# Inline three-axis glue dispensing machine

**Who needs it, and why**
- Contract assemblers glue small housings by hand beside a running line. Beads vary and the line waits.
- The buyer runs the machine and pays for its repairs, so wear parts must be catalogue items that its own fitters can change.

**What it does**
- Takes parts that lie loose, at any place and angle, on a line that doesn't stop, and lays a glue bead on each.

**Targets**
- Needle travel: 300 x 300 mm level, 100 mm upright
- Speed: 800 mm/s level, 500 mm/s upright
- Tool allowance: 3 kg, for other dispensing heads later
- Needle returns to a taught point within 0.05 mm; bead lands within 0.5 mm on a moving part
- Parts up to 50 mm high; 20 kg on the machine at once
- Two shifts a day; guides last 10 years
- Empty syringe changed without tools

**Must fit**
- Neighbouring belts: 300 mm wide, surface 900 ±10 mm above the floor, 0.2 m/s
- Glue in 55 cc barrels with Luer needles
- Supply: 220 V single phase, 2,000 W; air at 0.6 MPa
- Floor space 1,750 mm along the line by 1,050 mm deep; height 2,200 mm
- Mass up to 700 kg; must roll into place
- Operators work from the open front. The ends are free behind the belt line. The service aisle behind is 600 mm wide.

**Environment and safety**
- Indoors, up to 35 °C, some dust
- IEC 60204-1; an emergency stop or an opened guard must stop all motion and glue

**Business**
- 100 machines a year
- Build cost under €12,000, with no tooling to write off

The designer's answer:

**1. What the moving line asks for**

The line won't stop, so the needle must travel with the part. At 200 mm/s, 300 mm of travel gives 1.5 s per bead. A bead needs no turning tool, so three straight axes are enough.

My load cases:
- 8 m/s², which reaches 800 mm/s in 0.1 s
- the 3 kg tool at either end of travel
- 20 kg on the belt
- a person leaning on the canopy edge with 300 N

**2. A gantry that reaches out from behind**

A portal with front columns would be stiffer, but the columns would stand where the operator works. A SCARA arm leaves the front open, but is one costly unit that the buyer's fitters can't repair from stock.

I choose two steel arms, 535 mm apart between guide lines, reaching over the belt from the rear. They carry a bridge (Y, across the belt), which carries a saddle (X, along it), which carries the head (Z).

Each arm is 20 mm thick and overhangs its front riser. With the head at the drive side and fully forward, the 80 mm wide drive arm takes about 160 N some 230 mm out: 160 × 230³ / (3 × 210,000 × 53,000) = 0.06 mm. At the needle, which is further out, the arm's slope makes that about 0.1 mm. The sag repeats on every pass. Aluminium would sag three times as far.

**3. One flat datum**

Gantry, conveyor and camera must agree. A welded frame isn't flat, and machining the whole cabinet top is dear. So a 410 x 930 x 29 mm steel bed, ground on both faces, sits on peelable shims on the 15 mm deck. Risers, conveyor blocks and camera post all stand on it.

**4. The axes**

Toothed belts would be cheaper but stretch under load, which works against 0.05 mm. I use preloaded ball screws. The moving masses are estimates.

| Axis | Needs | Has |
|---|---|---|
| Y | 23.4 kg × 8 m/s² = 187 N, plus about 60 N for the inertia of rotor, coupling and screw, and friction | 400 W servo, 20 mm lead: 0.9 × 2π × 1.27 / 0.020 = 359 N |
| X | 9.4 kg × 8 m/s² = 75 N | the same drive, 359 N |
| Z | 4.4 kg × (9.8 + 5) m/s² = 65 N | 100 W servo, 10 mm lead: 181 N, with brake |
| Belt | 200 N × 0.3 × 0.031 m = 1.9 N·m, plus belt drag | 750 W servo, 10:1 gearbox: 22 N·m |

- 800 mm/s on a 20 mm lead is 2,400 rpm. A 10 mm lead would need 4,800 rpm from a 3,000 rpm motor.
- X and Y share motor, screw, housing and carrier, which cuts spares and set-ups.
- Only one arm is driven. With the head at the far side, the bridge's yaw moment is at most 75 N × 0.425 m + 112 N × 0.25 m = 60 N·m. Two guide blocks 63 mm apart take 950 N each from yaw alone, under a tenth of such a block's rating. A second screw would need synchronising and cost another drive.
- X and Y limit sensors trip 2 mm past the stroke. Stopping from 800 mm/s at 30 m/s² takes 11 mm, and the urethane rings stand at 15 mm. That leaves 2 mm, under 3 ms, for the electronics to react, which has to be timed.
- The Z brake's 0.32 N·m far exceeds the 0.07 N·m with which 4.4 kg turns the screw.

**5. Finding the part**

A photoelectric sensor triggers a 5-megapixel camera looking through a flat light. About 2,000 pixels over 300 mm gives 0.15 mm each. A 2,000-pulse encoder on the idler measures belt travel, 195 mm a turn or 0.1 mm a pulse, so play in the drive doesn't count.

**6. A belt that comes off forwards**

The conveyor hangs by its rear rail from two dowelled blocks on the bed, with level screws bearing on the cabinet. To change the belt, the fitter removes the front supports, front rail and front roller blocks. The conveyor stays in place.

The rails are 30 x 60 mm slotted aluminium profile. Rollers are 60 mm C45 steel, crowned to centre the belt. The slider bed is 3 mm stainless sheet.

The 750 W motor is much larger than this load needs. It is the first place to look for savings.

**7. The glue head**

Air pressure drives the glue from the barrel, with suck-back against drips. The barrel's ears rest on a collar, so every barrel sits at one height. Two thumb screws and a quarter-turn air adapter release it. At full stroke the needle stays 4 mm above the belt.

A purge cup and needle setter hang in a rear corner of the field, where the controller limits Z.

**8. Cabinet and hood**

One tube, 40 x 40 x 5 mm S235, makes frame and hood stiffeners. Its wall takes an M6 thread directly. Skins are 3 mm sheet. The hood's sag under 300 N has still to be worked out. A sloping toe puts the front feet at 725 mm, beyond the belt's centre line at 697 mm.

Doors come in pairs. The larger leaf swings about 480 mm into the aisle; a single leaf across the frame would need about 1 m.

**9. Power, cables and air**

- Mains passes isolator, breaker, filter and two contactors in series to four drives.
- Two stop buttons and four door switches act on a safety relay. It drops the contactors and the 24 V of brake and glue valve.
- Axis cables run through two chains of 47 mm radius. The thickest, 6 mm, bend at about 8 diameters.
- Air passes a filter-regulator, then a precision regulator, then the valve at the head.
- For 200 W of cabinet heat and a 10 K rise, 200 / (1.2 × 1,005 × 10) m³/s is 60 m³/h, under half the free flow of a usual 120 mm fan.

**10. Making, at 100 a year**

- Frame and hood: sawn tube, laser-cut and folded sheet, welded and powder-coated
- Bed: plasma-cut, ground, drilled and reamed
- Arms: S235 flat bar, milled. The drive arm's rail groove and holes are cut in one holding.
- Housings, carriers, saddle and head: aluminium 6061, milled and anodised; the belt drive's housing is powder-coated
- Conveyor rails and camera frame: stock profile, sawn and drilled
- Undriven guide's beam: aluminium 6061, milled from solid bar and anodised. A hollow extrusion would save 1.5 kg, but needs a die of its own
- Rollers: turned, with ground journals
- Windows: laser-cut acrylic
- Bought: motors, drives, screws, guides, bearings, chains, belt, gearbox, vision, controls and air parts

**11. Assembly**

1. Weld, tap and coat the frame. Fit feet, castors, fan, isolator and air set.
2. Wire the backplate on a bench. Lower it in, hang the lower doors and screw on the deck.
3. Build the gantry on its bed. Tighten the undriven guide last, after running the bridge end to end.
4. Shim the bed level on the deck.
5. Build the conveyor from its rear rail, hang it on the bed and level it.
6. Add purge station and camera frame.
7. Lower the hood, held 30 mm to the rear until it passes the Y motor. Fit the syringe and calibrate.

**12. Check against the brief**

| Target | Verdict |
|---|---|
| Travel 300 x 300 x 100 mm | Missed in one corner: over about 42 x 68 mm, 3% of the field, needle or barrel would meet the purge shelf at full Z. The shelf must go on a short air slide that draws it out of the field after use and halts on every stop; how exactly the needle setter returns has to be tested |
| 800 and 500 mm/s | Met: 2,400 and 3,000 rpm; Z has no speed in reserve |
| 3 kg tool | Met on thrust, table above; stiffness to be tested |
| 0.05 mm return, 0.5 mm bead | To be tested |
| Parts 50 mm high | Met: 64 mm under the purge cup, 80 mm under its shelf, about 100 mm elsewhere |
| 20 kg on the belt | Met on torque; sag of the supports to be tested |
| Guides, 10 years | Not shown: at a tenth of rating Y's blocks last 1,000 × 50 km, against about 43,000 km in ten years of two shifts at 0.3 m/s average, but weight, pitching and preload add to the yaw load. All three axes must be worked out before release, and larger blocks fitted where life falls short |
| Wear parts from catalogues | Missed in part: the ball screws' ends are machined to order, and belt and bellows are made to length. Guides, bearings and motors are stock items. The screws must give way to catalogue ones of the same leads with finished ends, and housings, nut carriers and couplings be matched to them. Question to the buyer: do belt and bellows ordered by length count as catalogue items? |
| Syringe without tools | Met: thumb screws and quarter-turn adapter |
| Belt 300 mm wide, 900 ±10 mm high, 0.2 m/s | Met: 300 mm wide; feet set it from 883 to 922 mm; 0.2 m/s takes 616 of the motor's 3,000 rpm |
| 55 cc barrels, Luer needles | Met: 25 mm clamp bore, Luer tip |
| 220 V, 2,000 W | To be tested: motor ratings total 1,650 W but don't peak together; computer and 24 V loads add 214 W, and losses come on top. The draw over a full cycle has to be measured |
| Air, 0.6 MPa | Met: the filter-regulator is rated for 1.5 MPa |
| Floor 1,750 x 1,050 mm | About 1,590 x 915 mm without the guarding named below; to be checked with it |
| Height 2,200 mm | Met: about 1,970 mm to the lamp's top |
| 700 kg, rolls | About 610 kg estimated without the guarding, to be weighed with it; castors carry 4 × 250 kg |
| 600 mm aisle | Met: 480 mm |
| 35 °C, some dust | To be tested: 45 °C in the cabinet if its heat stays within 200 W, of which the computer may take 120 W. Axes have wipers and covers, but the cabinet's air inlet must get a filter |
| Stops, IEC 60204-1 | Circuit provided; to be tested. X, Y and belt have no brakes and may coast; if they run on too far, the drives must brake them before the contactors drop |
| €12,000 | Not costed; quotes must settle it before release. Served by one tube size, the shared X and Y drive and single-sided drive |
| No tooling | Met: the guide beam, which as an extrusion would need a die, is milled from solid bar. That costs machine time |

One weak spot can't stay: the open front lets hands reach a gantry with 359 N of rated thrust and about 1,070 N at peak. Machine and site each need a risk assessment, and every machine guarding of front and both ends that suits the measured stopping time, fits the floor space and, where it isn't fixed, is tied to the safety relay.

Other weak spots:
- The lower doors have no lock, so mains terminals behind them are finger-safe.
- Beads lower than 4 mm above the belt can't be reached. Question to the buyer: are there any? They would need a longer needle, and a stiffer lower stop nearer the stroke's end to keep it off the belt.
- The gearbox mounting stands 18 mm beyond the belt's end, behind the belt. A neighbour's frame must clear it, which the buyer has yet to confirm; otherwise the drive end must be redrawn.

Every change named in this section must be made before release. None is in the model yet: it still has the fixed purge shelf and the screws with ends machined to order, and it lacks the inlet filter and the guarding of front and both ends.

design.py (build123d, millimetres) builds the pieces and their assembly, and ends with product, the parts list, where each made piece names the folder of its shop programs. Its other words: bodies: what moves as one, the first standing still; joins: how the copies of a body hold; joints: a tree, each at 0 in the pose drawn; loose: taken away before the rest moves; stops: copies that meet at the end of a range; loops: pins that close a linkage; couples: gears, screws, belts and cables; cables: drawn only; order: each copy with the way it comes from, and how far; show: about six seconds of the product at work; slings: cloth or cord fast to two bodies; carries: the load of its use; yearly: how many are made in a year; spec: the ratings, loads, sizes and flows of such a product; drives: what moves each axis; tools: tool points with their payload; unit: two parts of one bought reducer or screw. Part 1 of 6:

FILE: design.py
"""Inline three-axis glue dispenser: welded cabinet and hood, belt conveyor, camera, and a ball-screw gantry with a syringe.

x runs from the rear doors to the front, y along the belt from the drive end, z up.
The machine's Y axis (across the belt) carries its X axis (along the belt), which carries Z.
"""
from math import cos, pi, radians, sin, tan
from types import SimpleNamespace

from build123d import *


# ---------------------------------------------------------------- cabinet
LENGTH, DEPTH, TOE, CANOPY = 1100, 500, 750, 900
MID = LENGTH / 2
BASE_Z, SILL_Z, FRAME_Z = 115, 310, 800
TUBE, TUBE_R = 40, 6
TUBE_WALL = 5  # hot-finished section 40 x 40 x 5 to EN 10210, whose wall takes an M6 thread
HALF = TUBE / 2
LONG, CROSS, TOE_RAIL = LENGTH - 2 * TUBE, DEPTH - 2 * TUBE, TOE - DEPTH - TUBE
ENDS = (HALF, LENGTH - HALF)
SLOPE = 11
SLOPE_LENGTH = (TOE - DEPTH) / cos(radians(SLOPE))
TOE_Z = SILL_Z - (TOE - DEPTH) * tan(radians(SLOPE))
MITRE = (90 - SLOPE) / 2
VENT, VENT_AT = 4.5, 200  # lets the air out of a tube that is welded shut
SKIN = 3
BEND_R, RELIEF, PAN_DEPTH, PANEL_PLAY = 2 * SKIN, 7, 22, 1
BAY, PLINTH = FRAME_Z - TUBE - SILL_Z, SILL_Z - BASE_Z - 2 * TUBE
BAY_Z, PLINTH_Z = SILL_Z + (BAY - PANEL_PLAY) / 2, BASE_Z + TUBE + (PLINTH - PANEL_PLAY) / 2
TOE_FRONT = 66
SHELF_T, DECK_T = 5, 15
BEARER_Y = (MID - 265, MID, MID + 265)  # tubes under the shelf and under the floor, where a fork lifts the machine
DECK_Z, SHELF_Z = FRAME_Z + DECK_T, SILL_Z + SHELF_T
DECK_SCREWS = [(x, MID + y) for x in (HALF, DEPTH - HALF) for y in (-420, -140, 140, 420)]
DECK_PORTS, PORT = [(300, 75), (250, 880)], 50
FOOT_PLATE, FOOT_PLATE_T, FOOT_IN, CASTOR_AXLE = (100, 200), 16, 25, (30, -57.5)
CASTOR_HOLES = [(x, 50 + y) for x in (-25, 25) for y in (-35, 35)]
FOOT_HOLES = [(x, -79) for x in (-29, 29)]  # one serves a left corner, the other a right one
POCKET, POCKET_DEPTH, POCKET_AT = 220, 80, (277, 600)
POCKET_HOLES = [(-87, -83), (15, 62), (87, -83)]
REGULATOR_AT, REGULATOR_HOLES = (8, 35), [(-28, 22), (28, 22)]
SWITCH_POCKET, SWITCH_DEPTH, SWITCH_AT = 78, 45, (377, 389)
SWITCH_HOLES = [(-24, -24), (24, 24)]
FAN_AT, FAN_PITCH, FAN_FLANGE = (236, 397), 105, 4
GLAND_AT = (64, 336)

# ---------------------------------------------------------------- hood and doors
ROOF_Z, CANOPY_Z, REAR_R, FRONT_R, THROAT_R = 1715, 1465, 100, 150, 50
RETURN, HOOD_FLANGE, REAR_FLANGE = 40, 35, 66
HOOD_REAR_SCREWS, HOOD_END_SCREWS = [(54, y) for y in (80, MID, LENGTH - 80)], (100, 400)
END_WINDOW, END_WINDOW_AT, DOOR_WINDOW, WINDOW_R = (340, 550), (250, 1240), (245, 490), 50
PANE_T, PANE_LAP = 5, 22
MOTOR_PORT, SPARE_PORT = (346, 858), (450, 887)
OPENING, OPENING_Z, OPENING_Y = (420, 640), 1235, (MID - 230, MID + 230)
LEDGE = (40, 10)
DOOR_GAP = 2.5
UPPER_DOOR, LOWER_DOOR = (OPENING[0] - 2 * DOOR_GAP, OPENING[1] - 2 * DOOR_GAP), (506, BAY - 2 * DOOR_GAP)
LOWER_DOOR_Y = TUBE + DOOR_GAP + LOWER_DOOR[0] / 2
PIVOT_IN, PIVOT_DEPTH, PIVOT_HOLE = 14, 11, 8.3
UPPER_PIVOT = MID - OPENING_Y[0] + UPPER_DOOR[0] / 2 - PIVOT_IN
LOWER_PIVOT = LONG / 2 - DOOR_GAP - PIVOT_IN
DOOR_WINDOW_X, UPPER_HANDLE_X, LOWER_HANDLE_X, HANDLE_HOLES = 10, -171, -185, [(0, -50), (0, 50)]
CATCH_X, CATCH_Y, CATCH_HOLES = PAN_DEPTH + 7, (-70, 70), [(0, -18), (0, 18)]
STRIKE = (30, 12)
GUARD_X, GUARD_Y, GUARD, GUARD_GAP, GUARD_HOLES = 31, 130, (15, 36), 2, [(0, -11), (0, 11)]  # door switches and their actuators
ACTUATOR_X, ACTUATOR_H = GUARD_X - GUARD[0] - GUARD_GAP, 9
HANDLE_T, HANDLE_PEGS = 2.5, [(-13, 0), (13, 0)]
ROOF_RAIL_X = (130, 290, 450)
TIE_MOUNT_Z = 1105
TOWER_AT = (195, 80)
SCREEN_AT, SCREEN_CUTOUT, SCREEN_PITCH, STOP_AT = (630, 1585), (258, 176), (276, 186), (830, 1570)
FRONT_STOP_AT, STOP_BRACKET, STOP_BRACKET_T, BUTTON_HOLE = (449, 75, 1280), 70, 5, 22.4  # faces the open front, just inside the drive end's jamb
RESET_AT = (130, 1590)  # at the rear corner, in sight of the doors
DOSER_AT, DOSER_CUTOUT, DOSER_DEPTH, DOSER_HOLES = (300, 895), (98, 52), 42, [(-58, 0), (58, 0)]  # the glue regulator, in the far end wall

# ---------------------------------------------------------------- gantry
# In an axis's own frame x runs along the stroke from the bearing housing's face, and z up from the face on which the housing stands.
# A limit sensor trips "trip" past the stroke. Beyond it the carrier meets a urethane ring round the screw (bore, outside, length).
# X and Y: 400 W servo, 16 x 20 screw with a DIN 69051 form B nut, 7001 pair, 6000 tail bearing, 15 mm rail with flanged blocks
# From 800 mm/s they stop within 13 mm of the stroke's end, and their rings stand 15 mm past it.
BIG = SimpleNamespace(
    stroke=300, home=126, span=526, trip=2, axis=45, screw=16, lead=20, journal=12, stub=10, thread_end=30, stub_end=45,
    pair=(12, 17, 28, 16), tail=(10, 15.1, 26, 8), lock_nut=(19, 8), coupling=(30, 35, 33), hub=13, hub_screw=10.5,
    housing=(85, 70, 76), room=36, access=6.6, shoulder=24, feet=[(x, y) for x in (-43, -9) for y in (-24, 24)], foot_m=6, pins=[(-26, -24), (-26, 24)],
    cap=(40, 8), cap_pitch=31, cap_m=4, plate=(15, 80, 76), plate_screws=28, plate_pins=14,
    nut=(28, 45), flange=(48, 40, 10), nut_circle=38, nut_m=5, carriage=(124, 70, 70), top_holes=[(x, y) for x in (-31.5, 31.5) for y in (-28, 28)], top_m=6,
    rail=(36, 480, 15), rail_holes=[(66 + 60 * k, 0) for k in range(8)], rail_m=4, rail_sink=5.3,
    blocks=(-31.5, 31.5), block=(61.4, 47, 24), block_pitch=(30, 38), block_m=5, block_sink=8, bumper=(27, 36, 25),
    motor=SimpleNamespace(frame=60, length=110, flange=8, spigot=50, circle=70, m=5, shaft=14, reach=30))
# Z: 100 W servo with brake, 12 x 10 screw, 708 pair, 626 tail bearing, miniature 15 mm rail
# Its lower ring stands 2 mm past the stroke and gives 1.3 mm in a crash; the needle has 4 mm to the belt.
SMALL = SimpleNamespace(
    stroke=100, home=89, span=255, trip=1, axis=32, screw=12, lead=10, journal=8, stub=6, thread_end=23, stub_end=34,
    pair=(8, 12.5, 22, 14), tail=(6, 10.2, 19, 6), lock_nut=(13, 6), coupling=(20, 25, 25), hub=9.5, hub_screw=6.5,
    housing=(66, 50, 54), room=24, access=5.5, shoulder=18.5, feet=[(x, y) for x in (-46, -18) for y in (-16, 16)], foot_m=4, pins=[(-32, -16), (-32, 16)],
    cap=(36, 7), cap_pitch=26, cap_m=3, plate=(16, 44, 50), plate_screws=16, plate_pins=7,
    nut=(24, 29), flange=(40, 30, 8), nut_circle=32, nut_m=4, carriage=(122, 41, 57), top_holes=[(x, y) for x in (-41, 5) for y in (-14, 14)], top_m=5,
    rail=(30, 220, 10), rail_holes=[(40 + 40 * k, 0) for k in range(6)], rail_m=3, rail_sink=4.5,
    blocks=(-16, 27), block=(42, 32, 16), block_pitch=(20, 25), block_m=3, block_sink=4.5, bumper=(20, 28, 5),
    motor=SimpleNamespace(frame=40, length=108, flange=5, spigot=30, circle=46, m=4, shaft=8, reach=25))
RAIL_W, RAIL_BED = 15, 2  # each rail lies so deep in a milled groove, against one of its walls
BUMPER_SEAT, STOP_WEB, Z_CAP_SINK = 2, 2.5, 3.2
END_COVER, END_COVER_PITCH = 54, 44
CARRIER_PINS, BEAM_PINS, Z_PINS = [(0, -28), (0, 28)], (240, 685), [(54, 15), (175, 15)]  # dowels that keep the three axes square
BED, BED_T, BED_PORT, SHIM = (90, DEPTH, 110, 1040), 29, 70, 1  # ground on both faces; a shim at each screw levels it on the deck
BED_Z, BED_SCREWS = DECK_Z + SHIM + BED_T, [(x, y) for x in (115, 470) for y in (325, 610, 895)]
ARM_X, ARM_Z, ARM_T = (150, 780), 1015, 20
DRIVE_Y, GUIDE_Y, GUIDE_ARM_Y = 730, 195, (100, 225)
Y_START = ARM_X[1] - BIG.span - BIG.plate[0]
RISER, RISER_X, RISER_Y, RISER_HOLES = (40, 80, ARM_Z - ARM_T - BED_Z), (170, 470), (170, DRIVE_Y), [(0, -25), (0, 25)]
GUIDE, GUIDE_SEAT = (60, 63), BIG.carriage[2] - BIG.block[2]
GUIDE_SCREWS, GUIDE_CAP_HOLES = [(x, 0) for x in (44, 174, 324, 464)], [(0, 12), (0, 32)]
STRIP, STRIP_Z = (74, 514, 4, 25), 31
STRIP_HOLES, STRIP_SENSOR_Z = [(160 + 96 * k, 37) for k in range(4)], 50
BRIDGE_X, BRIDGE_Z, BRIDGE_T, BRIDGE_W, BRIDGE_Y = Y_START + BIG.home, ARM_Z + BIG.carriage[2], 12, 110, (160, 792)
X_SEAT, X_START, X_HEIGHT, X_POSE = 342, 731, 1138, 225
BEAM_T, BEAM_TOP = 20, 1182
BEAM_SCREWS = (260, 395, 530, 665)
TRAY_W, TRAY_T, COVER_T = 86, 4, 2
COVER_HOLES = [(x, y) for x in (-10, BIG.span + BIG.plate[0] / 2) for y in (-12, 12)]
HEAD_Y = X_START - BIG.home - X_POSE
SADDLE_X, SADDLE_T, SADDLE_W, SADDLE_Z = X_SEAT + BIG.carriage[2], 18, 80, (1100, 1276)
SADDLE_GROOVE, SADDLE_TOP_HOLES = (44, 9.5), [(SADDLE_T / 2, y) for y in (-28, 28)]
Z_BASE_T, Z_BASE_W, Z_START, Z_SIDE_T = 10, 44, 1283, 3
Z_MOUNT = [(x, y) for x in (30, 88) for y in (-15, 15)]
Z_SIDE_HOLES = [(x, -Z_BASE_T / 2) for x in (20, 133, 230)]
HEAD_T, HEAD_W = 10, 54
HEAD_FACE = SMALL.carriage[2] + HEAD_T
ADJUSTER_HOLES, ADJUSTMENT = [(x, y) for x in (80, 140) for y in (-16.5, 16.5)], 8  # a key passes the syringe on either side
VALVE_AT = 39
VALVE_HOLES = [(VALVE_AT - 16, 0), (VALVE_AT + 16, 0)]
SYRINGE_D, SYRINGE_BORE, SYRINGE_L, SYRINGE_EAR, NEEDLE_L = 25, 22.6, 173, 2.5, 21  # 55 cc barrel
SYRINGE_AXIS, SYRINGE_TOP = 107, 98
PISTON_GRIP = 0.08  # the wiper's thin skirt is so much larger than the bore
CLAMP_H, CLAMP_W, CLAMP_GAP, COLLAR = 25, 44, 0.4, (30, 3.5)  # the cap closes the gap, and so can't crush the barrel
CLAMP_AT = SYRINGE_TOP + SYRINGE_EAR + COLLAR[1] + CLAMP_H / 2
CLAMP_MOUNT, CLAMP_HOLES = [(0, -9), (0, 9)], [(0, -17.5), (0, 17.5)]
PURGE_AT, PURGE_W, PURGE_HOLES = (553, GUIDE_ARM_Y[1], 971), 46, (-12, 12)  # shelf in the rear corner of the needle's field, over which the controller limits Z
CUP_Y, CUP_D, SETTER_Y, SETTER, SETTER_HOLES = 78, 28, 115, (36, 12, 14), [(-13, -13), (13, 13)]  # width, height and opening of the setter
SENSOR, SENSOR_EYE, SENSOR_LEAD, SENSOR_STEP, SENSOR_PEG = (24, 8, 8), 8, 8, 26, 2  # the eye lies on one side of the screw, lead and peg on the other
FLAG_W, FLAG_T, FLAG_REACH, FLAG_HOLES, Z_FLAG = 20, 1.5, 21, [(-5, 0), (5, 0)], 60
# Cable chains: links in the lower run, the bend and the upper run; the first "still" of them never leave their tray.
Y_CHAIN = SimpleNamespace(axis="Y", r=47, high=22, wide=42, bars=((16, 12), (22, 16)), lower=5, bend=5, upper=7, still=5, at=(586, 125), between=("frame", "bridge"))
X_CHAIN = SimpleNamespace(axis="X", r=47, high=18, wide=36, bars=((16, 12), (22, 16)), lower=4, bend=5, upper=6, still=2, at=(375, 581), between=("bridge", "saddle"))
CHEEK, CHAIN_PIN, CLAMP_PEG = 1.5, 6, (-15, 0)
CHAIN_ARM_HOLES = [(0, 168), (0, 180)]

# ---------------------------------------------------------------- conveyor
BELT_X, ROLLER_Z, ROLLER_D, BELT_W, BELT_T = 697, 855, 60, 300, 2
DRIVE_ROLLER_Y, ROLLER_SPAN = -135, 1500
IDLER_Y, BELT_Z = DRIVE_ROLLER_Y + ROLLER_SPAN, ROLLER_Z + ROLLER_D / 2 + BELT_T
CROWN = 0.3
CELL, SLOT_DEPTH, CORE = 30, 9, 6.8
SLOTS = (-CELL / 2, CELL / 2)
INSIDE = 155  # from the belt's middle to each side rail
OUTSIDE = INSIDE + CELL
CUBE, GEAR_PLATE_T = 100, 12
TAKE_UP = 15
SIDE_RAIL_Y = (DRIVE_ROLLER_Y + CUBE / 2, IDLER_Y - CUBE / 2 - TAKE_UP)
ROLLER_BEARING, BEARING_SEAT = (20, 27, 42, 12), 12.3
TONGUE_T, TONGUE_HOLES, ENCODER_HOLES = 8, [(83, z) for z in SLOTS], [(0, -23), (0, 23)]
ENCODER_D, ENCODER_L, ENCODER_GAP, ENCODER_WING = 38, 32, 9, 0.2  # its clamp ring turns in the gap between body and roller block
MEMBER, MEMBER_Y, SLIDER_T, SLIDER_HOLES = (20, 50), [-15 + 180 * k for k in range(8)], 3, (-120, 120)
SUPPORT_Y, SUPPORT_T, SUPPORT_W, SUPPORT_Z, SUPPORT_H = (255, 975), 10, 60, 766, 40
SUPPORT_HOLES = [(y, z) for y in (-18, 18) for z in (10, 30)]
# Two blocks on the gantry's bed carry the rear supports, whose level screws bear on the frame
BLOCK, BLOCK_AT = (40, 80, ROLLER_Z + CELL - BED_Z), [(BELT_X - OUTSIDE - SUPPORT_T, y) for y in SUPPORT_Y]
BLOCK_HOLES, BLOCK_FEET, BLOCK_PIN = [(y, z) for y in (-30, 30) for z in (10, 30)], [(-28, -12), (-28, 12)], (-12, 0)
LEVEL_HOLES = [(y, FRAME_Z - HALF - SUPPORT_Z) for y in (-48, 48)]
ANGLE, ANGLE_RAIL_HOLES, ANGLE_CUBE_HOLES = (60, 60, 8), [(48, z) for z in SLOTS], [(x, z) for x in (-22, -44) for z in (-21, 21)]
GEAR_PLATE_PITCH, GEAR_PLATE_PINS, GEARBOX_CIRCLE, GEARBOX_L, GEAR_RATIO = 86, [(-41, -15), (41, 15)], 70, 118, 10
PLUG_X, LOWER_PLUG_X = -79, -42
KEY, KEY_X, KEYED_D = (20, 6, 3.5), (-227, -199), (20, 19)  # length, width, seat depth; gearbox shaft and roller stub
BELT_MOTOR = SimpleNamespace(frame=80, length=138, flange=10, spigot=70, circle=90, m=6, shaft=19, reach=35)
TRIGGER_Y = 1000

# ---------------------------------------------------------------- camera frame
POST_AT, POST_TOP, BOOM_TOP, POST_FOOT_T = (373, 970), 1600, 1555, 12
POST_FOOT_HOLES = [(x, y) for x in (-46, 46) for y in (-20, 20)]
BOOM_END, GUSSET_T = 850, 4
GUSSET_HOLES = [(x, z) for x in (45, 97) for z in SLOTS] + [(x, z) for z in (-50, 50) for x in SLOTS]
LIGHT_AT, LIGHT, LIGHT_Z, LIGHT_FOOT_T = (700, 1007.5), (350, 12), 1358, 10
HANGER_X, HANGER_Y, LIGHT_FOOT_HOLES = (-122, 122), POST_AT[1] + CELL, [(0, -45), (0, 45)]
CAMERA_Z, CAMERA_PLATE_T, CAMERA_HOLES, CAMERA_TRIGGER = 1390, 8, [(0, 10), (0, 32)], (0, 10.5)

# ---------------------------------------------------------------- electrics
BACKPLATE, BACKPLATE_T = (840, 474), 4
BACKPLATE_SCREWS, BACKPLATE_TOP, BACKPLATE_FOOT = (-400, 0, 400), FRAME_Z - HALF - SHELF_Z, 22
DRIVES_AT, DRIVE_HOLES = [(330 - 70 * k, 340) for k in range(4)], [(0, -85), (0, 85)]
LIGHT_BOX_AT, LIGHT_BOX_HOLES = (-250, 340), [(0, -60), (0, 60)]
BOARD_AT, BOARD, BOARD_PITCH, STANDOFF, STANDOFF_D = (-60, 340), (100, 70, 1.6), (90, 60), 12, 4.2
BOARD_PLUGS, BOARD_INPUTS = {"24 V": 30, "relay": 16, "brake": 2, "valve": -12, "tower": -30}, {"card": -10, "Z drive": 14}  # along its lower and its upper edge
DUCT_AT, DUCT, DUCT_HOLES = [(0, 175), (0, 220)], (720, 40, 50, 20), [(-340, 0), (340, 0)]  # length, width, depth, slot pitch
BRIDGE_DUCT_AT, BRIDGE_DUCT, BRIDGE_DUCT_HOLES = (471, 1120), (460, 30, 30, 13), [(-180, 0), (180, 0)]
DIN_AT, DIN_LENGTH, DIN_HOLES = (0, 95), 740, [(180 * k, 0) for k in range(-2, 3)]
DIN_ROW = {  # place along the rail, then width, height and depth
    "Terminal block-1": (310, 70, 50, 60), "Breaker-1": (240, 36, 82, 76), "Mains filter-1": (180, 50, 80, 62), "Contactor-1": (127, 45, 76, 88), "Contactor-2": (77, 45, 76, 88),
    "Safety relay-1": (27, 45, 98, 116), "Power supply-1": (-38, 70, 90, 104), "Fuse terminals-1": (-98, 40, 60, 70), "Signal terminals-1": (-230, 220, 70, 60)}
COMPUTER_AT, COMPUTER_HOLES = (170, 860), [(x, y) for x in (-80, 80) for y in (-140, 140)]
EARTH_AT, EARTH_STUD = (378, 135), 5
# Toothed earth tags bite through paint and anodising: under a screw in plate, on a clinch stud in sheet. The camera frame carries no mains, and has none.
BOND_STUD, TAG_T, TAB_SPREAD, TAB_H = 4, 0.8, 7.5, 10
SHELF_EARTHS, DECK_EARTHS, HOOD_EARTHS = [(449, 100), (45, 130), (45, 970)], [(230, 65), (110, 75), (428, 75)], [(54, 220), (54, 880)]
ARM_EARTH, TRAY_EARTH, BRACKET_EARTH, SUPPORT_EARTH, DOOR_EARTH = (230, 125), (398, 245), (-9, 5), (-51, 105), (0, -14)
CLIP, CLIP_WALL = (32, 9), 1.5

# ---------------------------------------------------------------- fasteners
PITCH = {3: 0.5, 4: 0.7, 5: 0.8, 6: 1, 8: 1.25, 10: 1.5, 16: 2}
TAP_DRILL = {3: 2.5, 4: 3.3, 5: 4.2, 6: 5, 8: 6.8, 10: 8.5, 16: 14}
CLEAR = {3: 3.4, 4: 4.5, 5: 5.5, 6: 6.6, 8: 9, 10: 11}
HEAD_ROOM = {3: 6.5, 4: 7.5, 5: 9.5, 6: 11, 8: 14}
DOWEL, DOWEL_PRESS, DOWEL_SLIP, LEAD_IN = 4, 3.98, 4.05, 0.4  # a dowel is pressed into the base and slips into what stands on it
LOCATOR, LOCATOR_PRESS, LOCATOR_SLIP, LOCATOR_SLOT, LOCATOR_DEPTH = (6, 16), 5.98, 6.02, 8, 10  # the larger dowels of the gantry's joints, half in each piece
JOURNAL_FIT, TAIL_FIT = 0.01, 0.005  # k5: a roller's journal and a screw's tail are ground so much over their bearing's bore
CAP_GAP = 0.2  # a fixed bearing stands so far out of its seat, so that the cap clamps the outer rings
WAYS = {"+X": (1, 0, 0), "-X": (-1, 0, 0), "+Y": (0, 1, 0), "-Y": (0, -1, 0), "+Z": (0, 0, 1), "-Z": (0, 0, -1)}
BELOW = (Align.CENTER, Align.CENTER, Align.MAX)
CUT = Mode.SUBTRACT


# ================================================================ features
def frame(origin, x="+X", z="+Z"):
    """A place whose own x and z point the ways named."""
    return Location(Plane(origin, WAYS[x], WAYS[z]))


def on(way, level, points=((0, 0),)):
    """Places on the face that looks along way; the points give the other two coordinates."""
    k = "XYZ".index(way[1])
    return [frame((*p[:k], level, *p[k:]), "+Y" if k == 0 else "+X", way) for p in points]


def within(places, seats):
    """Every seat on every one of the places."""
    return [place * seat for place in places for seat in seats]


def corners(width, height=None, at=(0, 0)):
    return [(at[0] + u * width / 2, at[1] + v * (height or width) / 2) for u in (-1, 1) for v in (-1, 1)]


def around(centres, points):
    return [(a + u, b + v) for a, b in centres for u, v in points]


def bolt_circle(circle, angle=45, at=(0, 0)):
    return corners(circle * cos(radians(angle)), circle * sin(radians(angle)), at)


def block(x0, x1, y0, y1, z0, z1, mode=Mode.ADD):
    with Locations(((x0 + x1) / 2, (y0 + y1) / 2, (z0 + z1) / 2)):
        Box(abs(x1 - x0), abs(y1 - y0), abs(z1 - z0), mode=mode)


def pad(width, height, z0, z1, radius=0, at=(0, 0), mode=Mode.ADD, plane=Plane.XY):
    """A rectangle, its corners rounded, from z0 to z1 over the plane."""
    with BuildSketch(plane.offset(z0), mode=Mode.PRIVATE) as outline:
        with Locations(at):
            if radius:
                RectangleRounded(width, height, radius)
            else:
                Rectangle(width, height)
    extrude(outline.sketch, amount=z1 - z0, mode=mode)


def slots(points, length, width, z0, z1, angle=0):
    with BuildSketch(Plane.XY.offset(z0), mode=Mode.PRIVATE) as outline:
        with Locations(points):
            SlotOverall(length, width, rotation=angle)
    extrude(outline.sketch, amount=z1 - z0, mode=CUT)


def hexagon(flats, z0, z1, mode=Mode.ADD, plane=Plane.XY):
    with BuildSketch(plane.offset(z0), mode=Mode.PRIVATE) as outline:
        RegularPolygon(flats / 2, 6, major_radius=False)
    extrude(outline.sketch, amount=z1 - z0, mode=mode)


def rod(axis, diameter, start, end, at=(0, 0), mode=Mode.ADD):
    with Locations(on("+" + axis, end, [at])):
        Cylinder(diameter / 2, end - start, align=BELOW, mode=mode)


def spun(axis, profile):
    """A solid of revolution about X or Z from (place along the axis, diameter) points."""
    with BuildSketch(Plane.XY if axis == "X" else Plane.ZX, mode=Mode.PRIVATE) as half:
        Polygon(*[(along, d / 2) for along, d in profile], align=None)
    revolve(half.sketch.faces(), Axis.X if axis == "X" else Axis.Z)


def drill(places, diameter, depth):
    with Locations(places):
        Cylinder(diameter / 2, depth, align=BELOW, mode=CUT)


def tap(places, m, depth):
    """A blind thread; the tap drill goes three pitches further."""
    drill(places, m, depth)
    drill(places, TAP_DRILL[m], depth + 3 * PITCH[m])


def counterbore(places, m, sink, depth):
    drill(places, CLEAR[m], depth)
    drill(places, HEAD_ROOM[m], sink)


def countersink(places, m, depth):
    with Locations(places):
        Cone(0, 1.15 * m, 1.15 * m, align=BELOW, mode=CUT)
    drill(places, CLEAR[m], depth)


def seat(places, diameter, depth):
    """A reamed or bored H7 hole with a lead-in."""
    drill(places, diameter, depth)
    with Locations(places):
        Cone(diameter / 2, diameter / 2 + LEAD_IN, LEAD_IN, align=BELOW, mode=CUT)


def dowel_slot(place, depth):
    """Takes the second dowel of a wide pair. It lies along the piece's x, so that it sets the direction but not the distance."""
    with BuildSketch(Plane(place.position, WAYS["+X"], place.z_axis.direction), mode=Mode.PRIVATE) as slot:
        SlotOverall(LOCATOR_SLOT, LOCATOR_SLIP)
    extrude(slot.sketch, amount=-depth, mode=CUT)


def outline(points):
    """A closed outline through (u, v) points; a third number rounds that corner."""
    with BuildSketch(mode=Mode.PRIVATE) as sketch:
        Polygon(*[p[:2] for p in points], align=None)
        for u, v, radius in (p for p in points if len(p) == 3):
            fillet(sketch.vertices().sort_by_distance((u, v, 0))[0], radius)
    return sketch.sketch


def folded(points, thickness=SKIN):
    """The section of a bent sheet: the points follow one skin, and the metal lies to their left."""
    runs = [(Vector(b[:2]) - Vector(a[:2])).normalized() for a, b in zip(points, points[1:])]
    other = []
    for point, before, after in zip(points, runs[:1] + runs, runs + runs[-1:]):
        spot = Vector(point[:2]) + Vector(0, 0, 1).cross(before + after) * (thickness / (1 + before.dot(after)))
        turn = 1 if before.cross(after).Z > 0 else -1
        other.append((spot.X, spot.Y, *(radius - turn * thickness for radius in point[2:])))
    return outline([*points, *other[::-1]])


def along_y(section, y0, y1):
    """Extrudes a section drawn in x and z."""
    extrude(Plane.XZ.offset(-y0) * section, amount=y1 - y0, dir=WAYS["+Y"])


def pan(width, height, depth=PAN_DEPTH):
    """A tray with four flanges and relieved corners; its outer face is z = 0 and the flanges point down."""
    for plane, across, along in ((Plane.XZ, width, height), (Plane.YZ, height, width)):
        edge = across / 2
        section = folded([(edge, -depth), (edge, 0, BEND_R), (-edge, 0, BEND_R), (-edge, -depth)])
        extrude(plane * section, amount=along / 2 - RELIEF, both=True)
        ear = along / 2 - SKIN - 0.3
        for side in (-1, 1):
            pad(SKIN, depth - RELIEF, -ear, ear, at=(side * (edge - SKIN / 2), -(depth + RELIEF) / 2), plane=plane)


def tube(plane, start, end, at=(0, 0)):
    pad(TUBE, TUBE, start, end, TUBE_R, at, plane=plane)
    pad(TUBE - 2 * TUBE_WALL, TUBE - 2 * TUBE_WALL, start, end, TUBE_R - TUBE_WALL, at, CUT, plane)


def slotted_section(cells):
    """30-series aluminium profile with 8 mm slots, one or two cells high."""
    slot = [(4.1, 0), (4.1, -2.2), (8.25, -2.2), (8.25, -5), (4.25, -SLOT_DEPTH)]
    middles = SLOTS if cells == 2 else (0,)
    mouths = [Pos(0, side * cells * CELL / 2) * Rot(Z=90 - 90 * side) for side in (-1, 1)]
    mouths += [Pos(side * CELL / 2, v) * Rot(Z=-90 * side) for side in (-1, 1) for v in middles]
    with BuildSketch(mode=Mode.PRIVATE) as section:
        RectangleRounded(CELL, cells * CELL, 2)
        with Locations(mouths):
            Polygon(*[(-u, v) for u, v in slot], *slot[::-1], align=None, mode=CUT)
        with Locations([(0, v) for v in middles]):
            Circle(CORE / 2, mode=CUT)
        if cells == 2:
            with Locations((-7.5, 0), (7.5, 0)):
                RectangleRounded(10.5, 9, 1, mode=CUT)
    return section.sketch


# ================================================================ base frame
def catch_holes(x):
    return around([(x, y) for y in CATCH_Y], CATCH_HOLES)


def deck_holes():
    return [(0, y - MID) for x, y in DECK_SCREWS if x == HALF]


def guard_holes(x):
    return around([(x, -GUARD_Y), (x, GUARD_Y)], GUARD_HOLES)


def long_tube():
    tube(Plane.XZ, -LONG / 2, LONG / 2)
    drill(on("-Z", -HALF, [(0, VENT_AT)]), VENT, TUBE_WALL)


def make_frame_post():
    with BuildPart() as part:
        tube(Plane.XY, 0, FRAME_Z - BASE_Z)
    return part.part


def make_long_rail():
    with BuildPart() as part:
        long_tube()
    return part.part


def make_sill_rail():
    with BuildPart() as part:
        long_tube()
        drill(on("+Z", HALF, [(PIVOT_DEPTH - HALF, y) for y in (-LOWER_PIVOT, LOWER_PIVOT)]), 6, TUBE_WALL)
    return part.part


def make_header_rail():
    with BuildPart() as part:
        tube(Plane.XZ, -LONG / 2, LONG / 2)
        drill(on("+Z", HALF, deck_holes()), 6, TUBE_WALL)
        drill(on("-Z", -HALF, [(PIVOT_DEPTH - HALF, y) for y in (-LOWER_PIVOT, LOWER_PIVOT)]), 6, TUBE_WALL)
        drill(on("-Z", -HALF, catch_holes(CATCH_X - HALF)), 4, TUBE_WALL)
        drill(on("-Z", -HALF, guard_holes(GUARD_X - HALF)), 3, TUBE_WALL)
        drill(on("+X", HALF, [(VENT_AT, 0)]), VENT, TUBE_WALL)
    return part.part


def make_front_top_rail():
    with BuildPart() as part:
        tube(Plane.XZ, -LONG / 2, LONG / 2)
        drill(on("+Z", HALF, deck_holes()), 6, TUBE_WALL)
        drill(on("-X", -HALF, [(y, 0) for y in BACKPLATE_SCREWS]), 6, TUBE_WALL)
    return part.part


def make_cross_rail():
    with BuildPart() as part:
        tube(Plane.YZ, -CROSS / 2, CROSS / 2)
        drill(on("-Z", -HALF), VENT, TUBE_WALL)
    return part.part


def make_toe_rail():
    with BuildPart() as part:
        tube(Plane.YZ, -TOE_RAIL / 2, TOE_RAIL / 2)
        drill(on("-Z", -HALF), VENT, TUBE_WALL)
    return part.part


def make_slope_rail():
    """Cut plumb against the post, and mitred to the toe post; the origin is on its top face."""
    side = outline([(0, 0), (TUBE * tan(radians(SLOPE)), -TUBE), (SLOPE_LENGTH - TUBE * tan(radians(MITRE)), -TUBE), (SLOPE_LENGTH, 0)])
    with BuildPart() as part:
        tube(Plane.YZ, 0, SLOPE_LENGTH, (0, -HALF))
        extrude(Plane.XZ * side, amount=TUBE, both=True, mode=Mode.INTERSECT)
    return part.part


def make_toe_post():
    high = TOE_Z - BASE_Z
    side = outline([(-HALF, 0), (HALF, 0), (HALF, high), (-HALF, high - TUBE * tan(radians(MITRE)))])
    with BuildPart() as part:
        tube(Plane.XY, 0, high)
        extrude(Plane.XZ * side, amount=TUBE, both=True, mode=Mode.INTERSECT)
    return part.part


def make_toe_nose():
    """Its lower flange lies on the toe panel's."""
    back, foot = (-TUBE * cos(radians(SLOPE)), TUBE * sin(radians(SLOPE))), BASE_Z + TUBE + TOE_FRONT - TOE_Z
    with BuildPart() as part:
        along_y(folded([(-PAN_DEPTH, foot), (0, foot, BEND_R), (0, 0, BEND_R), back]), -LONG / 2, LONG / 2)
    return part.part


def make_foot_plate():
    with BuildPart() as part:
        pad(*FOOT_PLATE, -FOOT_PLATE_T, 0, 6)
        drill(on("+Z", 0, FOOT_HOLES), 16, FOOT_PLATE_T)
        drill(on("+Z", 0, CASTOR_HOLES), 8, FOOT_PLATE_T)
    return part.part


def make_floor_plate():
    """Closes the base against dust"""
    with BuildPart() as part:
        pad(TOE - 52, LONG - 4, 0, SKIN, 8)
    return part.part


def make_shelf():
    """Carries the computer and the backplate"""
    with BuildPart() as part:
        pad(DEPTH - 60, LONG - 4, 0, SHELF_T, 5, (DEPTH / 2, MID))
        drill(on("+Z", SHELF_T, around([COMPUTER_AT], COMPUTER_HOLES) + SHELF_EARTHS), 4, SHELF_T)
        drill(on("+Z", SHELF_T, [(DEPTH - TUBE - BACKPLATE_T - BACKPLATE_FOOT, MID + y) for y in BACKPLATE_SCREWS[::2]]), 6, SHELF_T)
    return part.part


def hood_screws():
    return HOOD_REAR_SCREWS + [(x, y) for x in HOOD_END_SCREWS for y in ENDS]


def make_deck():
    with BuildPart() as part:
        block(0, DEPTH, 0, LENGTH, -DECK_T, 0)
        drill(on("+Z", 0, DECK_PORTS), PORT, DECK_T)
        countersink(on("+Z", 0, DECK_SCREWS), 6, DECK_T)
        drill(on("+Z", 0, hood_screws()), 6, DECK_T)
        tap(on("+Z", 0, DECK_EARTHS), 4, 8)
        drill(on("+Z", 0, BED_SCREWS), 8, DECK_T)
    return part.part


# ================================================================ base panels and doors
def on_panel(point):
    """An (x, z) point of the drive end, measured from the middle of its panel."""
    return point[0] - DEPTH / 2, point[1] - BAY_Z


def make_service_panel():
    with BuildPart() as part:
        pan(CROSS - PANEL_PLAY, BAY - PANEL_PLAY)
        pad(POCKET, POCKET, -SKIN, 0, 1.5, on_panel(POCKET_AT), CUT)
        pad(SWITCH_POCKET, SWITCH_POCKET, -SKIN, 0, 1.5, on_panel(SWITCH_AT), CUT)
        drill(on("+Z", 0, [on_panel(FAN_AT)]), 114, SKIN)
        drill(on("+Z", 0, corners(FAN_PITCH, at=on_panel(FAN_AT))), CLEAR[4], SKIN)
        drill(on("+Z", 0, [on_panel(GLAND_AT)]), 16.4, SKIN)
    return part.part


def make_vent_panel():
    with BuildPart() as part:
        pan(CROSS - PANEL_PLAY, BAY - PANEL_PLAY)
        slots([(x, 40 + 14 * k) for x in (-55, 55) for k in range(9)], 95, 6, -SKIN, 0)  # air inlet
    return part.part


def pocket_profile():
    edge = POCKET / 2 + SKIN
    return [(edge, -POCKET_DEPTH), (edge, 0, BEND_R), (-edge, 0, BEND_R), (-edge, -POCKET_DEPTH)]


def make_pocket_cheek():
    with BuildPart() as part:
        extrude(Plane.YZ * outline(pocket_profile()), amount=SKIN / 2, both=True)
    return part.part


def make_air_pocket():
    """Floor, back and roof. It is seal-welded to its cheeks and behind the service panel, so that the filter's water stays out of the cabinet."""
    with BuildPart() as part:
        extrude(Plane.YZ * folded(pocket_profile()), amount=POCKET / 2, both=True)
        drill(on("+Z", 0, [(u, -v) for u, v in POCKET_HOLES]), 20, SKIN)
        drill(on("+Z", 0, [(u, -v) for u, v in around([REGULATOR_AT], REGULATOR_HOLES)]), CLEAR[4], SKIN)
    return part.part


def make_switch_pocket():
    with BuildPart() as part:
        pan(SWITCH_POCKET + 2 * SKIN, SWITCH_POCKET + 2 * SKIN, SWITCH_DEPTH)
        drill(on("+Z", 0), 12, SKIN)
        drill(on("+Z", 0, [(u, -v) for u, v in SWITCH_HOLES]), CLEAR[4], SKIN)
    return part.part


def make_knee_panel():
    with BuildPart() as part:
        pan(LONG - PANEL_PLAY, BAY - PANEL_PLAY)
    return part.part


def make_rear_plinth():
    with BuildPart() as part:
        pan(LONG - PANEL_PLAY, PLINTH - PANEL_PLAY)
    return part.part


def make_end_plinth():
    with BuildPart() as part:
        pan(CROSS - PANEL_PLAY, PLINTH - PANEL_PLAY)
    return part.part


def make_slope_panel():
    with BuildPart() as part:
        pan(TOE_RAIL, LONG)
    return part.part


def make_toe_panel():
    with BuildPart() as part:
        pan(LONG - PANEL_PLAY, TOE_FRONT)
    return part.part


def make_toe_cheek():
    high = SILL_Z - TUBE / cos(radians(SLOPE)) - BASE_Z - TUBE - PANEL_PLAY
    long = TOE_RAIL - 2 * PANEL_PLAY
    with BuildPart() as part:
        along_y(outline([(0, 0), (long, 0), (long, high - long * tan(radians(SLOPE))), (0, high)]), -SKIN / 2, SKIN / 2)
    return part.part


def door(size, handle_x, centre_y):
    """A door leaf, hinged at +x; turned over, it serves the other side."""
    pan(*size)
    pad(30, 88, -SKIN, 0, 2, (handle_x, 0), CUT)
    drill(on("+Z", 0, around([(handle_x, 0)], HANDLE_HOLES)), 3, SKIN)
    for way, side in (("+Y", 1), ("-Y", -1)):
        drill(on(way, side * size[1] / 2, [(size[0] / 2 - PIVOT_IN, -PIVOT_DEPTH)]), PIVOT_HOLE, SKIN)
        drill(on(way, side * size[1] / 2, [(centre_y - MID + GUARD_Y + y, -ACTUATOR_X) for _, y in GUARD_HOLES]), 3, SKIN)
    drill(on("+X", size[0] / 2, [DOOR_EARTH]), BOND_STUD, SKIN)


def make_upper_door():
    with BuildPart() as part:
        door(UPPER_DOOR, UPPER_HANDLE_X, OPENING_Y[0])
        pad(*DOOR_WINDOW, -SKIN, 0, WINDOW_R, (DOOR_WINDOW_X, 0), CUT)
    return part.part


def make_lower_door():
    with BuildPart() as part:
        door(LOWER_DOOR, LOWER_HANDLE_X, LOWER_DOOR_Y)
    return part.part


def make_door_strike():
    """Welded under a door's top flange and dressed flush, it gives the catch's magnet a full face"""
    with BuildPart() as part:
        block(-SKIN, 0, -STRIKE[0] / 2, STRIKE[0] / 2, -STRIKE[1], 0)
    return part.part


# ================================================================ hood
def hood_profile():
    """The roof line from the canopy's lip back to the deck, with z from the deck."""
    return [(CANOPY, CANOPY_Z - DECK_Z, BEND_R), (CANOPY, ROOF_Z - DECK_Z, FRONT_R), (0, ROOF_Z - DECK_Z, REAR_R)]


def make_hood_wrap():
    """Rear wall, roof and fascia in one sheet."""
    with BuildPart() as part:
        along_y(folded([(CANOPY - RETURN, CANOPY_Z - DECK_Z), *hood_profile(), (0, 0, BEND_R), (REAR_FLANGE, 0)]), SKIN, LENGTH - SKIN)
        for y in OPENING_Y:
            pad(*OPENING, 0, SKIN, 1.5, (y, OPENING_Z - DECK_Z), CUT, Plane.YZ)
        drill(on("+Z", SKIN, HOOD_REAR_SCREWS), 7.5, SKIN)
        drill(on("+Z", SKIN, HOOD_EARTHS), BOND_STUD, SKIN)
        drill(on("+Z", ROOF_Z - DECK_Z, [TOWER_AT]), 16.4, SKIN)
    return part.part


def hood_end(inward):
    """The inverted L with its window and foot flange; inward is +1 or -1 along y."""
    throat = [(DEPTH, 0), (DEPTH, CANOPY_Z - DECK_Z, THROAT_R)]
    start, end = REAR_FLANGE + 10, DEPTH - HOOD_FLANGE - 10
    along_y(outline([*throat, *hood_profile(), (0, 0)]), *sorted((0, inward * SKIN)))
    block(start - SKIN, end + SKIN, -SKIN, SKIN, 0, RELIEF + 1, CUT)
    flange = folded([(0, RELIEF + 1), (0, 0, BEND_R), (inward * HOOD_FLANGE, 0)][::inward])
    extrude(Plane.YZ.offset(start) * flange, amount=end - start, dir=WAYS["+X"])
    drill(on("+Z", SKIN, [(x, inward * HALF) for x in HOOD_END_SCREWS]), 7.5, SKIN)
    pad(*END_WINDOW, -SKIN, SKIN, WINDOW_R, over_deck(END_WINDOW_AT), CUT, Plane.XZ)


def over_deck(point):
    return point[0], point[1] - DECK_Z


def make_hood_drive_end():
    with BuildPart() as part:
        hood_end(1)
        drill(on("-Y", 0, [over_deck(MOTOR_PORT)]), PORT, SKIN)
        drill(on("-Y", 0, [over_deck(SPARE_PORT)]), 20, SKIN)
    return part.part


def make_hood_far_end():
    with BuildPart() as part:
        hood_end(-1)
        pad(*SCREEN_CUTOUT, 0, SKIN, 1.5, over_deck(SCREEN_AT), CUT, Plane.XZ)  # touch screen, buttons and glue regulator
        drill(on("+Y", 0, corners(*SCREEN_PITCH, over_deck(SCREEN_AT))), 3, SKIN)
        drill(on("+Y", 0, [over_deck(STOP_AT), over_deck(RESET_AT)]), BUTTON_HOLE, SKIN)
        pad(*DOSER_CUTOUT, 0, SKIN, 1.5, over_deck(DOSER_AT), CUT, Plane.XZ)
        drill(on("+Y", 0, around([over_deck(DOSER_AT)], DOSER_HOLES)), 4, SKIN)
    return part.part


def make_hood_rail():
    """Ties the end walls together, and stiffens the roof and the canopy's lip"""
    with BuildPart() as part:
        tube(Plane.XZ, SKIN - MID, MID - SKIN)
        drill(on("-X", -HALF), VENT, TUBE_WALL)
    return part.part


def make_stop_bracket():
    """Welded on edge to the drive end wall"""
    wall, half = SKIN - FRONT_STOP_AT[1], STOP_BRACKET / 2
    with BuildPart() as part:
        extrude(outline([(wall, -half), (half, -half, 10), (half, half, 10), (wall, half)]), amount=-STOP_BRACKET_T)
        drill(on("+Z", 0), BUTTON_HOLE, STOP_BRACKET_T)
    return part.part


def make_hood_jamb():
    high = CANOPY_Z - DECK_Z
    with BuildPart() as part:
        along_y(folded([(0, 0), (0, high, THROAT_R), (CANOPY - RETURN - DEPTH, high)]), 0, RETURN - SKIN)
    return part.part


def make_door_ledge():
    """Stiffens the rear wall above and below the doors, and carries their pivots"""
    with BuildPart() as part:
        block(SKIN, SKIN + LEDGE[0], -LONG / 2, LONG / 2, 0, LEDGE[1])
        drill(on("+Z", LEDGE[1], [(PIVOT_DEPTH, y) for y in (-UPPER_PIVOT, UPPER_PIVOT)]), 6, LEDGE[1])
        drill(on("+Z", LEDGE[1], catch_holes(CATCH_X)), 4, LEDGE[1])
        drill(on("+Z", LEDGE[1], guard_holes(GUARD_X)), 3, LEDGE[1])
    return part.part


def pane_studs(window):
    return corners(window[0] + PANE_LAP, window[1] - 3 * WINDOW_R)


def make_pane(window):
    with BuildPart() as part:
        pad(window[0] + 2 * PANE_LAP, window[1] + 2 * PANE_LAP, -SKIN - PANE_T, -SKIN, 8)
        drill(on("+Z", -SKIN, pane_studs(window)), 7.5, PANE_T)  # wide, so that the acrylic can grow
    return part.part


def make_end_window():
    return make_pane(END_WINDOW)


def make_door_window():
    return make_pane(DOOR_WINDOW)


# ================================================================ gantry: pieces that the axes share
def plate_holes(size, spread):
    return [(size.span + size.plate[0] / 2, y) for y in (-spread, spread)]


def block_holes(size):
    return around([(x, 0) for x in size.blocks], corners(*size.block_pitch))


def sensor_stations(home, size):
    """Rear limit, home and front limit."""
    rear_limit = home - size.trip - FLAG_W / 2 - SENSOR_EYE
    return rear_limit, rear_limit + SENSOR_STEP, home + size.stroke + size.trip + FLAG_W / 2 - SENSOR_EYE


def sensor_seats(places, thickness):
    """A thread for each sensor's screw, and a hole for the peg that keeps it from turning."""
    drill(places, 3, thickness)
    drill(within(places, [Pos(X=-SENSOR_LEAD)]), SENSOR_PEG, thickness)


def nut_holes(size):
    return bolt_circle(size.nut_circle, at=(0, size.axis))


def hub_middles(size):
    """Where the coupling's two clamp screws lie along it."""
    return size.hub / 2, size.coupling[1] - size.hub / 2


def rail_groove(size, floor=-RAIL_BED):
    """The rail is pushed against the wall on the +y side."""
    start, long, _ = size.rail
    slots([(start + long / 2, -0.5)], long + RAIL_W + 3, RAIL_W + 1, floor, floor + RAIL_BED)


def drive_seats(size, thickness):
    """Screw and dowel holes under an axis's bearing housing and end plate."""
    drill(on("+Z", 0, size.feet + plate_holes(size, size.plate_screws)), CLEAR[size.foot_m], thickness)
    seat(on("+Z", 0, size.pins + plate_holes(size, size.plate_pins)), DOWEL_PRESS, thickness)


def bearing_housing(size):
    """Holds the screw's fixed bearings at one end and centres the motor at the other."""
    long, wide, high = size.housing
    centre = [(0, size.axis)]
    block(-long, 0, -wide / 2, wide / 2, 0, high)
    drill(on("+X", 0, centre), size.shoulder, long)
    seat(on("+X", 0, centre), size.pair[2], size.pair[3] - CAP_GAP)
    tap(on("+X", 0, corners(size.cap_pitch, at=centre[0])), size.cap_m, 2 * size.cap_m + 1)
    drill(on("-X", -long, centre), size.room, long - size.pair[3] - 4)
    seat(on("-X", -long, centre), size.motor.spigot, 4)
    tap(on("-X", -long, bolt_circle(size.motor.circle, at=centre[0])), size.motor.m, 2 * size.motor.m + 1)
    drill(on("-Y", -wide / 2, [(-size.coupling[2] - hub, size.axis + size.hub_screw) for hub in hub_middles(size)]), size.access, wide / 2)  # a straight key's way to each clamp screw
    tap(on("-Z", 0, size.feet), size.foot_m, 12)
    seat(on("-Z", 0, size.pins), DOWEL_SLIP, 9)


def make_bearing_housing():
    with BuildPart() as part:
        bearing_housing(BIG)
        tap(on("+Z", BIG.housing[2], COVER_HOLES[:2]), 4, 10)
    return part.part


def make_z_bearing_housing():
    with BuildPart() as part:
        bearing_housing(SMALL)
    return part.part


def bearing_cap(size):
    """Clamps the fixed bearings, and carries the rear bumper."""
    wide, thick = size.cap
    pad(wide, wide, 0, thick, 4, plane=Plane.YZ)
    drill(on("-X", 0), size.shoulder, thick)
    seat(on("+X", thick), size.bumper[1], BUMPER_SEAT)


def make_bearing_cap():
    with BuildPart() as part:
        bearing_cap(BIG)
        drill(on("-X", 0, corners(BIG.cap_pitch)), CLEAR[BIG.cap_m], BIG.cap[1])
    return part.part


def make_z_bearing_cap():
    with BuildPart() as part:
        bearing_cap(SMALL)
        counterbore(on("+X", SMALL.cap[1], corners(SMALL.cap_pitch)), SMALL.cap_m, Z_CAP_SINK, SMALL.cap[1])
    return part.part


def make_stop_plate(size=BIG):
    """Lies on the ball nut's flange with the screw heads sunk in it, and meets the rear bumper"""
    wide, thick = size.cap
    with BuildPart() as part:
        pad(wide, wide, -thick, 0, 4, plane=Plane.YZ)
        drill(on("+X", 0), size.screw + 2, thick)
        counterbore(on("-X", -thick, bolt_circle(size.nut_circle)), size.nut_m, thick - STOP_WEB, thick)
    return part.part


def make_z_stop_plate():
    return make_stop_plate(SMALL)


def end_plate(size, bore_depth):
    """Carries the front bumper; behind it the tail bearing floats in its bore."""
    thick, wide, high = size.plate
    block(0, thick, -wide / 2, wide / 2, 0, high)
    seat(on("-X", 0, [(0, size.axis)]), size.bumper[1], BUMPER_SEAT)
    seat(on("-X", BUMPER_SEAT, [(0, size.axis)]), size.tail[2], bore_depth)
    tap(on("-Z", 0, [(thick / 2, y) for y in (-size.plate_screws, size.plate_screws)]), size.foot_m, 12)
    seat(on("-Z", 0, [(thick / 2, y) for y in (-size.plate_pins, size.plate_pins)]), DOWEL_SLIP, 9)


def make_end_plate():
    with BuildPart() as part:
        end_plate(BIG, BIG.plate[0] - BUMPER_SEAT)
        tap(on("+Z", BIG.plate[2], around([(-BIG.span, 0)], COVER_HOLES[2:])), 4, 10)
        tap(on("+X", BIG.plate[0], corners(END_COVER_PITCH, at=(0, BIG.axis))), 4, 8)
    return part.part


def make_end_cover():
    """Closes the tail bearing's bore."""
    with BuildPart() as part:
        pad(END_COVER, END_COVER, 0, COVER_T, 4)
        drill(on("-Z", 0, corners(END_COVER_PITCH)), CLEAR[4], COVER_T)
    return part.part


def make_z_end_plate():
    with BuildPart() as part:
        end_plate(SMALL, SMALL.tail[3] + 1.5)
    return part.part


def carriage(size):
    """Sits on two guide blocks and holds the ball nut."""
    long, wide, top = size.carriage
    block(-long / 2, long / 2, -wide / 2, wide / 2, size.block[2] - RAIL_BED, top)
    drill(on("-X", -long / 2, [(0, size.axis)]), size.screw + 2, long)
    seat(on("-X", -long / 2, [(0, size.axis)]), size.nut[0], size.nut[1] + 1)
    tap(on("-X", -long / 2, nut_holes(size)), size.nut_m, 19 - size.flange[2])
    counterbore(on("+Z", top, block_holes(size)), size.block_m, size.block_sink + RAIL_BED, top)
    tap(on("+Z", top, size.top_holes), size.top_m, 2 * size.top_m)

def make_nut_carrier():
    with BuildPart() as part:
        carriage(BIG)
        seat(on("+Z", BIG.carriage[2], CARRIER_PINS), LOCATOR_PRESS, LOCATOR_DEPTH)
        tap(on("-Y", -BIG.carriage[1] / 2, around([(0, 30)], FLAG_HOLES)), 3, 7)
    return part.part


def make_z_nut_carrier():
    with BuildPart() as part:
        carriage(SMALL)
    return part.part


def make_sensor_flag():
    """Its foot passes 1 mm from the sensors' eyes."""
    section = folded([(-FLAG_REACH, SENSOR[2]), (-FLAG_REACH, 0, 2 * FLAG_T), (5, 0)], FLAG_T)
    with BuildPart() as part:
        extrude(Plane.YZ * section, amount=FLAG_W / 2, both=True)
        drill(on("+Z", FLAG_T, FLAG_HOLES), CLEAR[3], FLAG_T)
    return part.part


def chain_pitch(chain):
    return 2 * chain.r * sin(radians(90 / chain.bend))


def chain_holes(chain, links):
    """The two screws of an end bracket, along and across from the middle of the loop."""
    return [(-links * chain_pitch(chain) - 22, side * (chain.wide / 2 - 6)) for side in (-1, 1)]


# ================================================================ gantry: bed and Y arms
def riser_middles(*rows):
    return [(x, y) for y in rows for x in RISER_X]


def riser_holes(*rows):
    return around(riser_middles(*rows), RISER_HOLES)


def riser_seats(y):
    """An arm's hole for the rear riser's dowel, and its slot for the front one's."""
    back, front = on("+Z", 0, around([(-Y_START, 0)], riser_middles(y)))
    seat([back], LOCATOR_SLIP, ARM_T)
    dowel_slot(front, ARM_T)


def make_gantry_bed():
    """The one flat datum of gantry, conveyor and camera"""
    with BuildPart() as part:
        pad(BED[1] - BED[0], BED[3] - BED[2], 0, BED_T, 10, ((BED[0] + BED[1]) / 2, (BED[2] + BED[3]) / 2))
        drill(on("+Z", BED_T, DECK_PORTS[1:]), BED_PORT, BED_T)
        drill(on("+Z", BED_T, BED_SCREWS), CLEAR[8], BED_T)
        countersink(on("-Z", 0, riser_holes(*RISER_Y)), 8, BED_T)
        seat(on("+Z", BED_T, riser_middles(*RISER_Y) + around(BLOCK_AT, [BLOCK_PIN])), LOCATOR_SLIP, BED_T)
        tap(on("+Z", BED_T, around(BLOCK_AT, BLOCK_FEET) + around([POST_AT], POST_FOOT_HOLES)), 8, 16)
    return part.part


def make_riser():
    with BuildPart() as part:
        pad(RISER[0], RISER[1], 0, RISER[2])
        tap(on("+Z", RISER[2], RISER_HOLES) + on("-Z", 0, RISER_HOLES), 8, 19)
        seat(on("+Z", RISER[2]) + on("-Z", 0), LOCATOR_PRESS, LOCATOR_DEPTH)
    return part.part


def make_drive_arm():
    with BuildPart() as part:
        block(ARM_X[0] - Y_START, ARM_X[1] - Y_START, -BIG.plate[1] / 2, BIG.plate[1] / 2, -ARM_T, 0)
        drive_seats(BIG, ARM_T)
        rail_groove(BIG)
        tap(on("+Z", -RAIL_BED, BIG.rail_holes), 4, 10)
        counterbore(on("+Z", 0, around([(-Y_START, 0)], riser_holes(0))), 8, 8.5, ARM_T)
        riser_seats(0)
    return part.part


def make_guide_arm():
    origin = [(-Y_START, -GUIDE_Y)]
    with BuildPart() as part:
        block(ARM_X[0] - Y_START, ARM_X[1] - Y_START, GUIDE_ARM_Y[0] - GUIDE_Y, GUIDE_ARM_Y[1] - GUIDE_Y, -ARM_T, 0)
        drill(on("+Z", 0, GUIDE_SCREWS), CLEAR[6], ARM_T)
        counterbore(on("+Z", 0, around(origin, riser_holes(RISER_Y[0]))), 8, 8.5, ARM_T)
        riser_seats(RISER_Y[0] - GUIDE_Y)
        tap(on("+Y", GUIDE_ARM_Y[1] - GUIDE_Y, [(PURGE_AT[0] - Y_START + x, -ARM_T / 2) for x in PURGE_HOLES]), 5, 10)
        tap(on("+Z", 0, around(origin, around([Y_CHAIN.at], chain_holes(Y_CHAIN, Y_CHAIN.lower)) + [ARM_EARTH])), 4, 8)
        drill(on("+Z", 0, around(origin, [(737, 110)])), 9, ARM_T)  # tie point
    return part.part
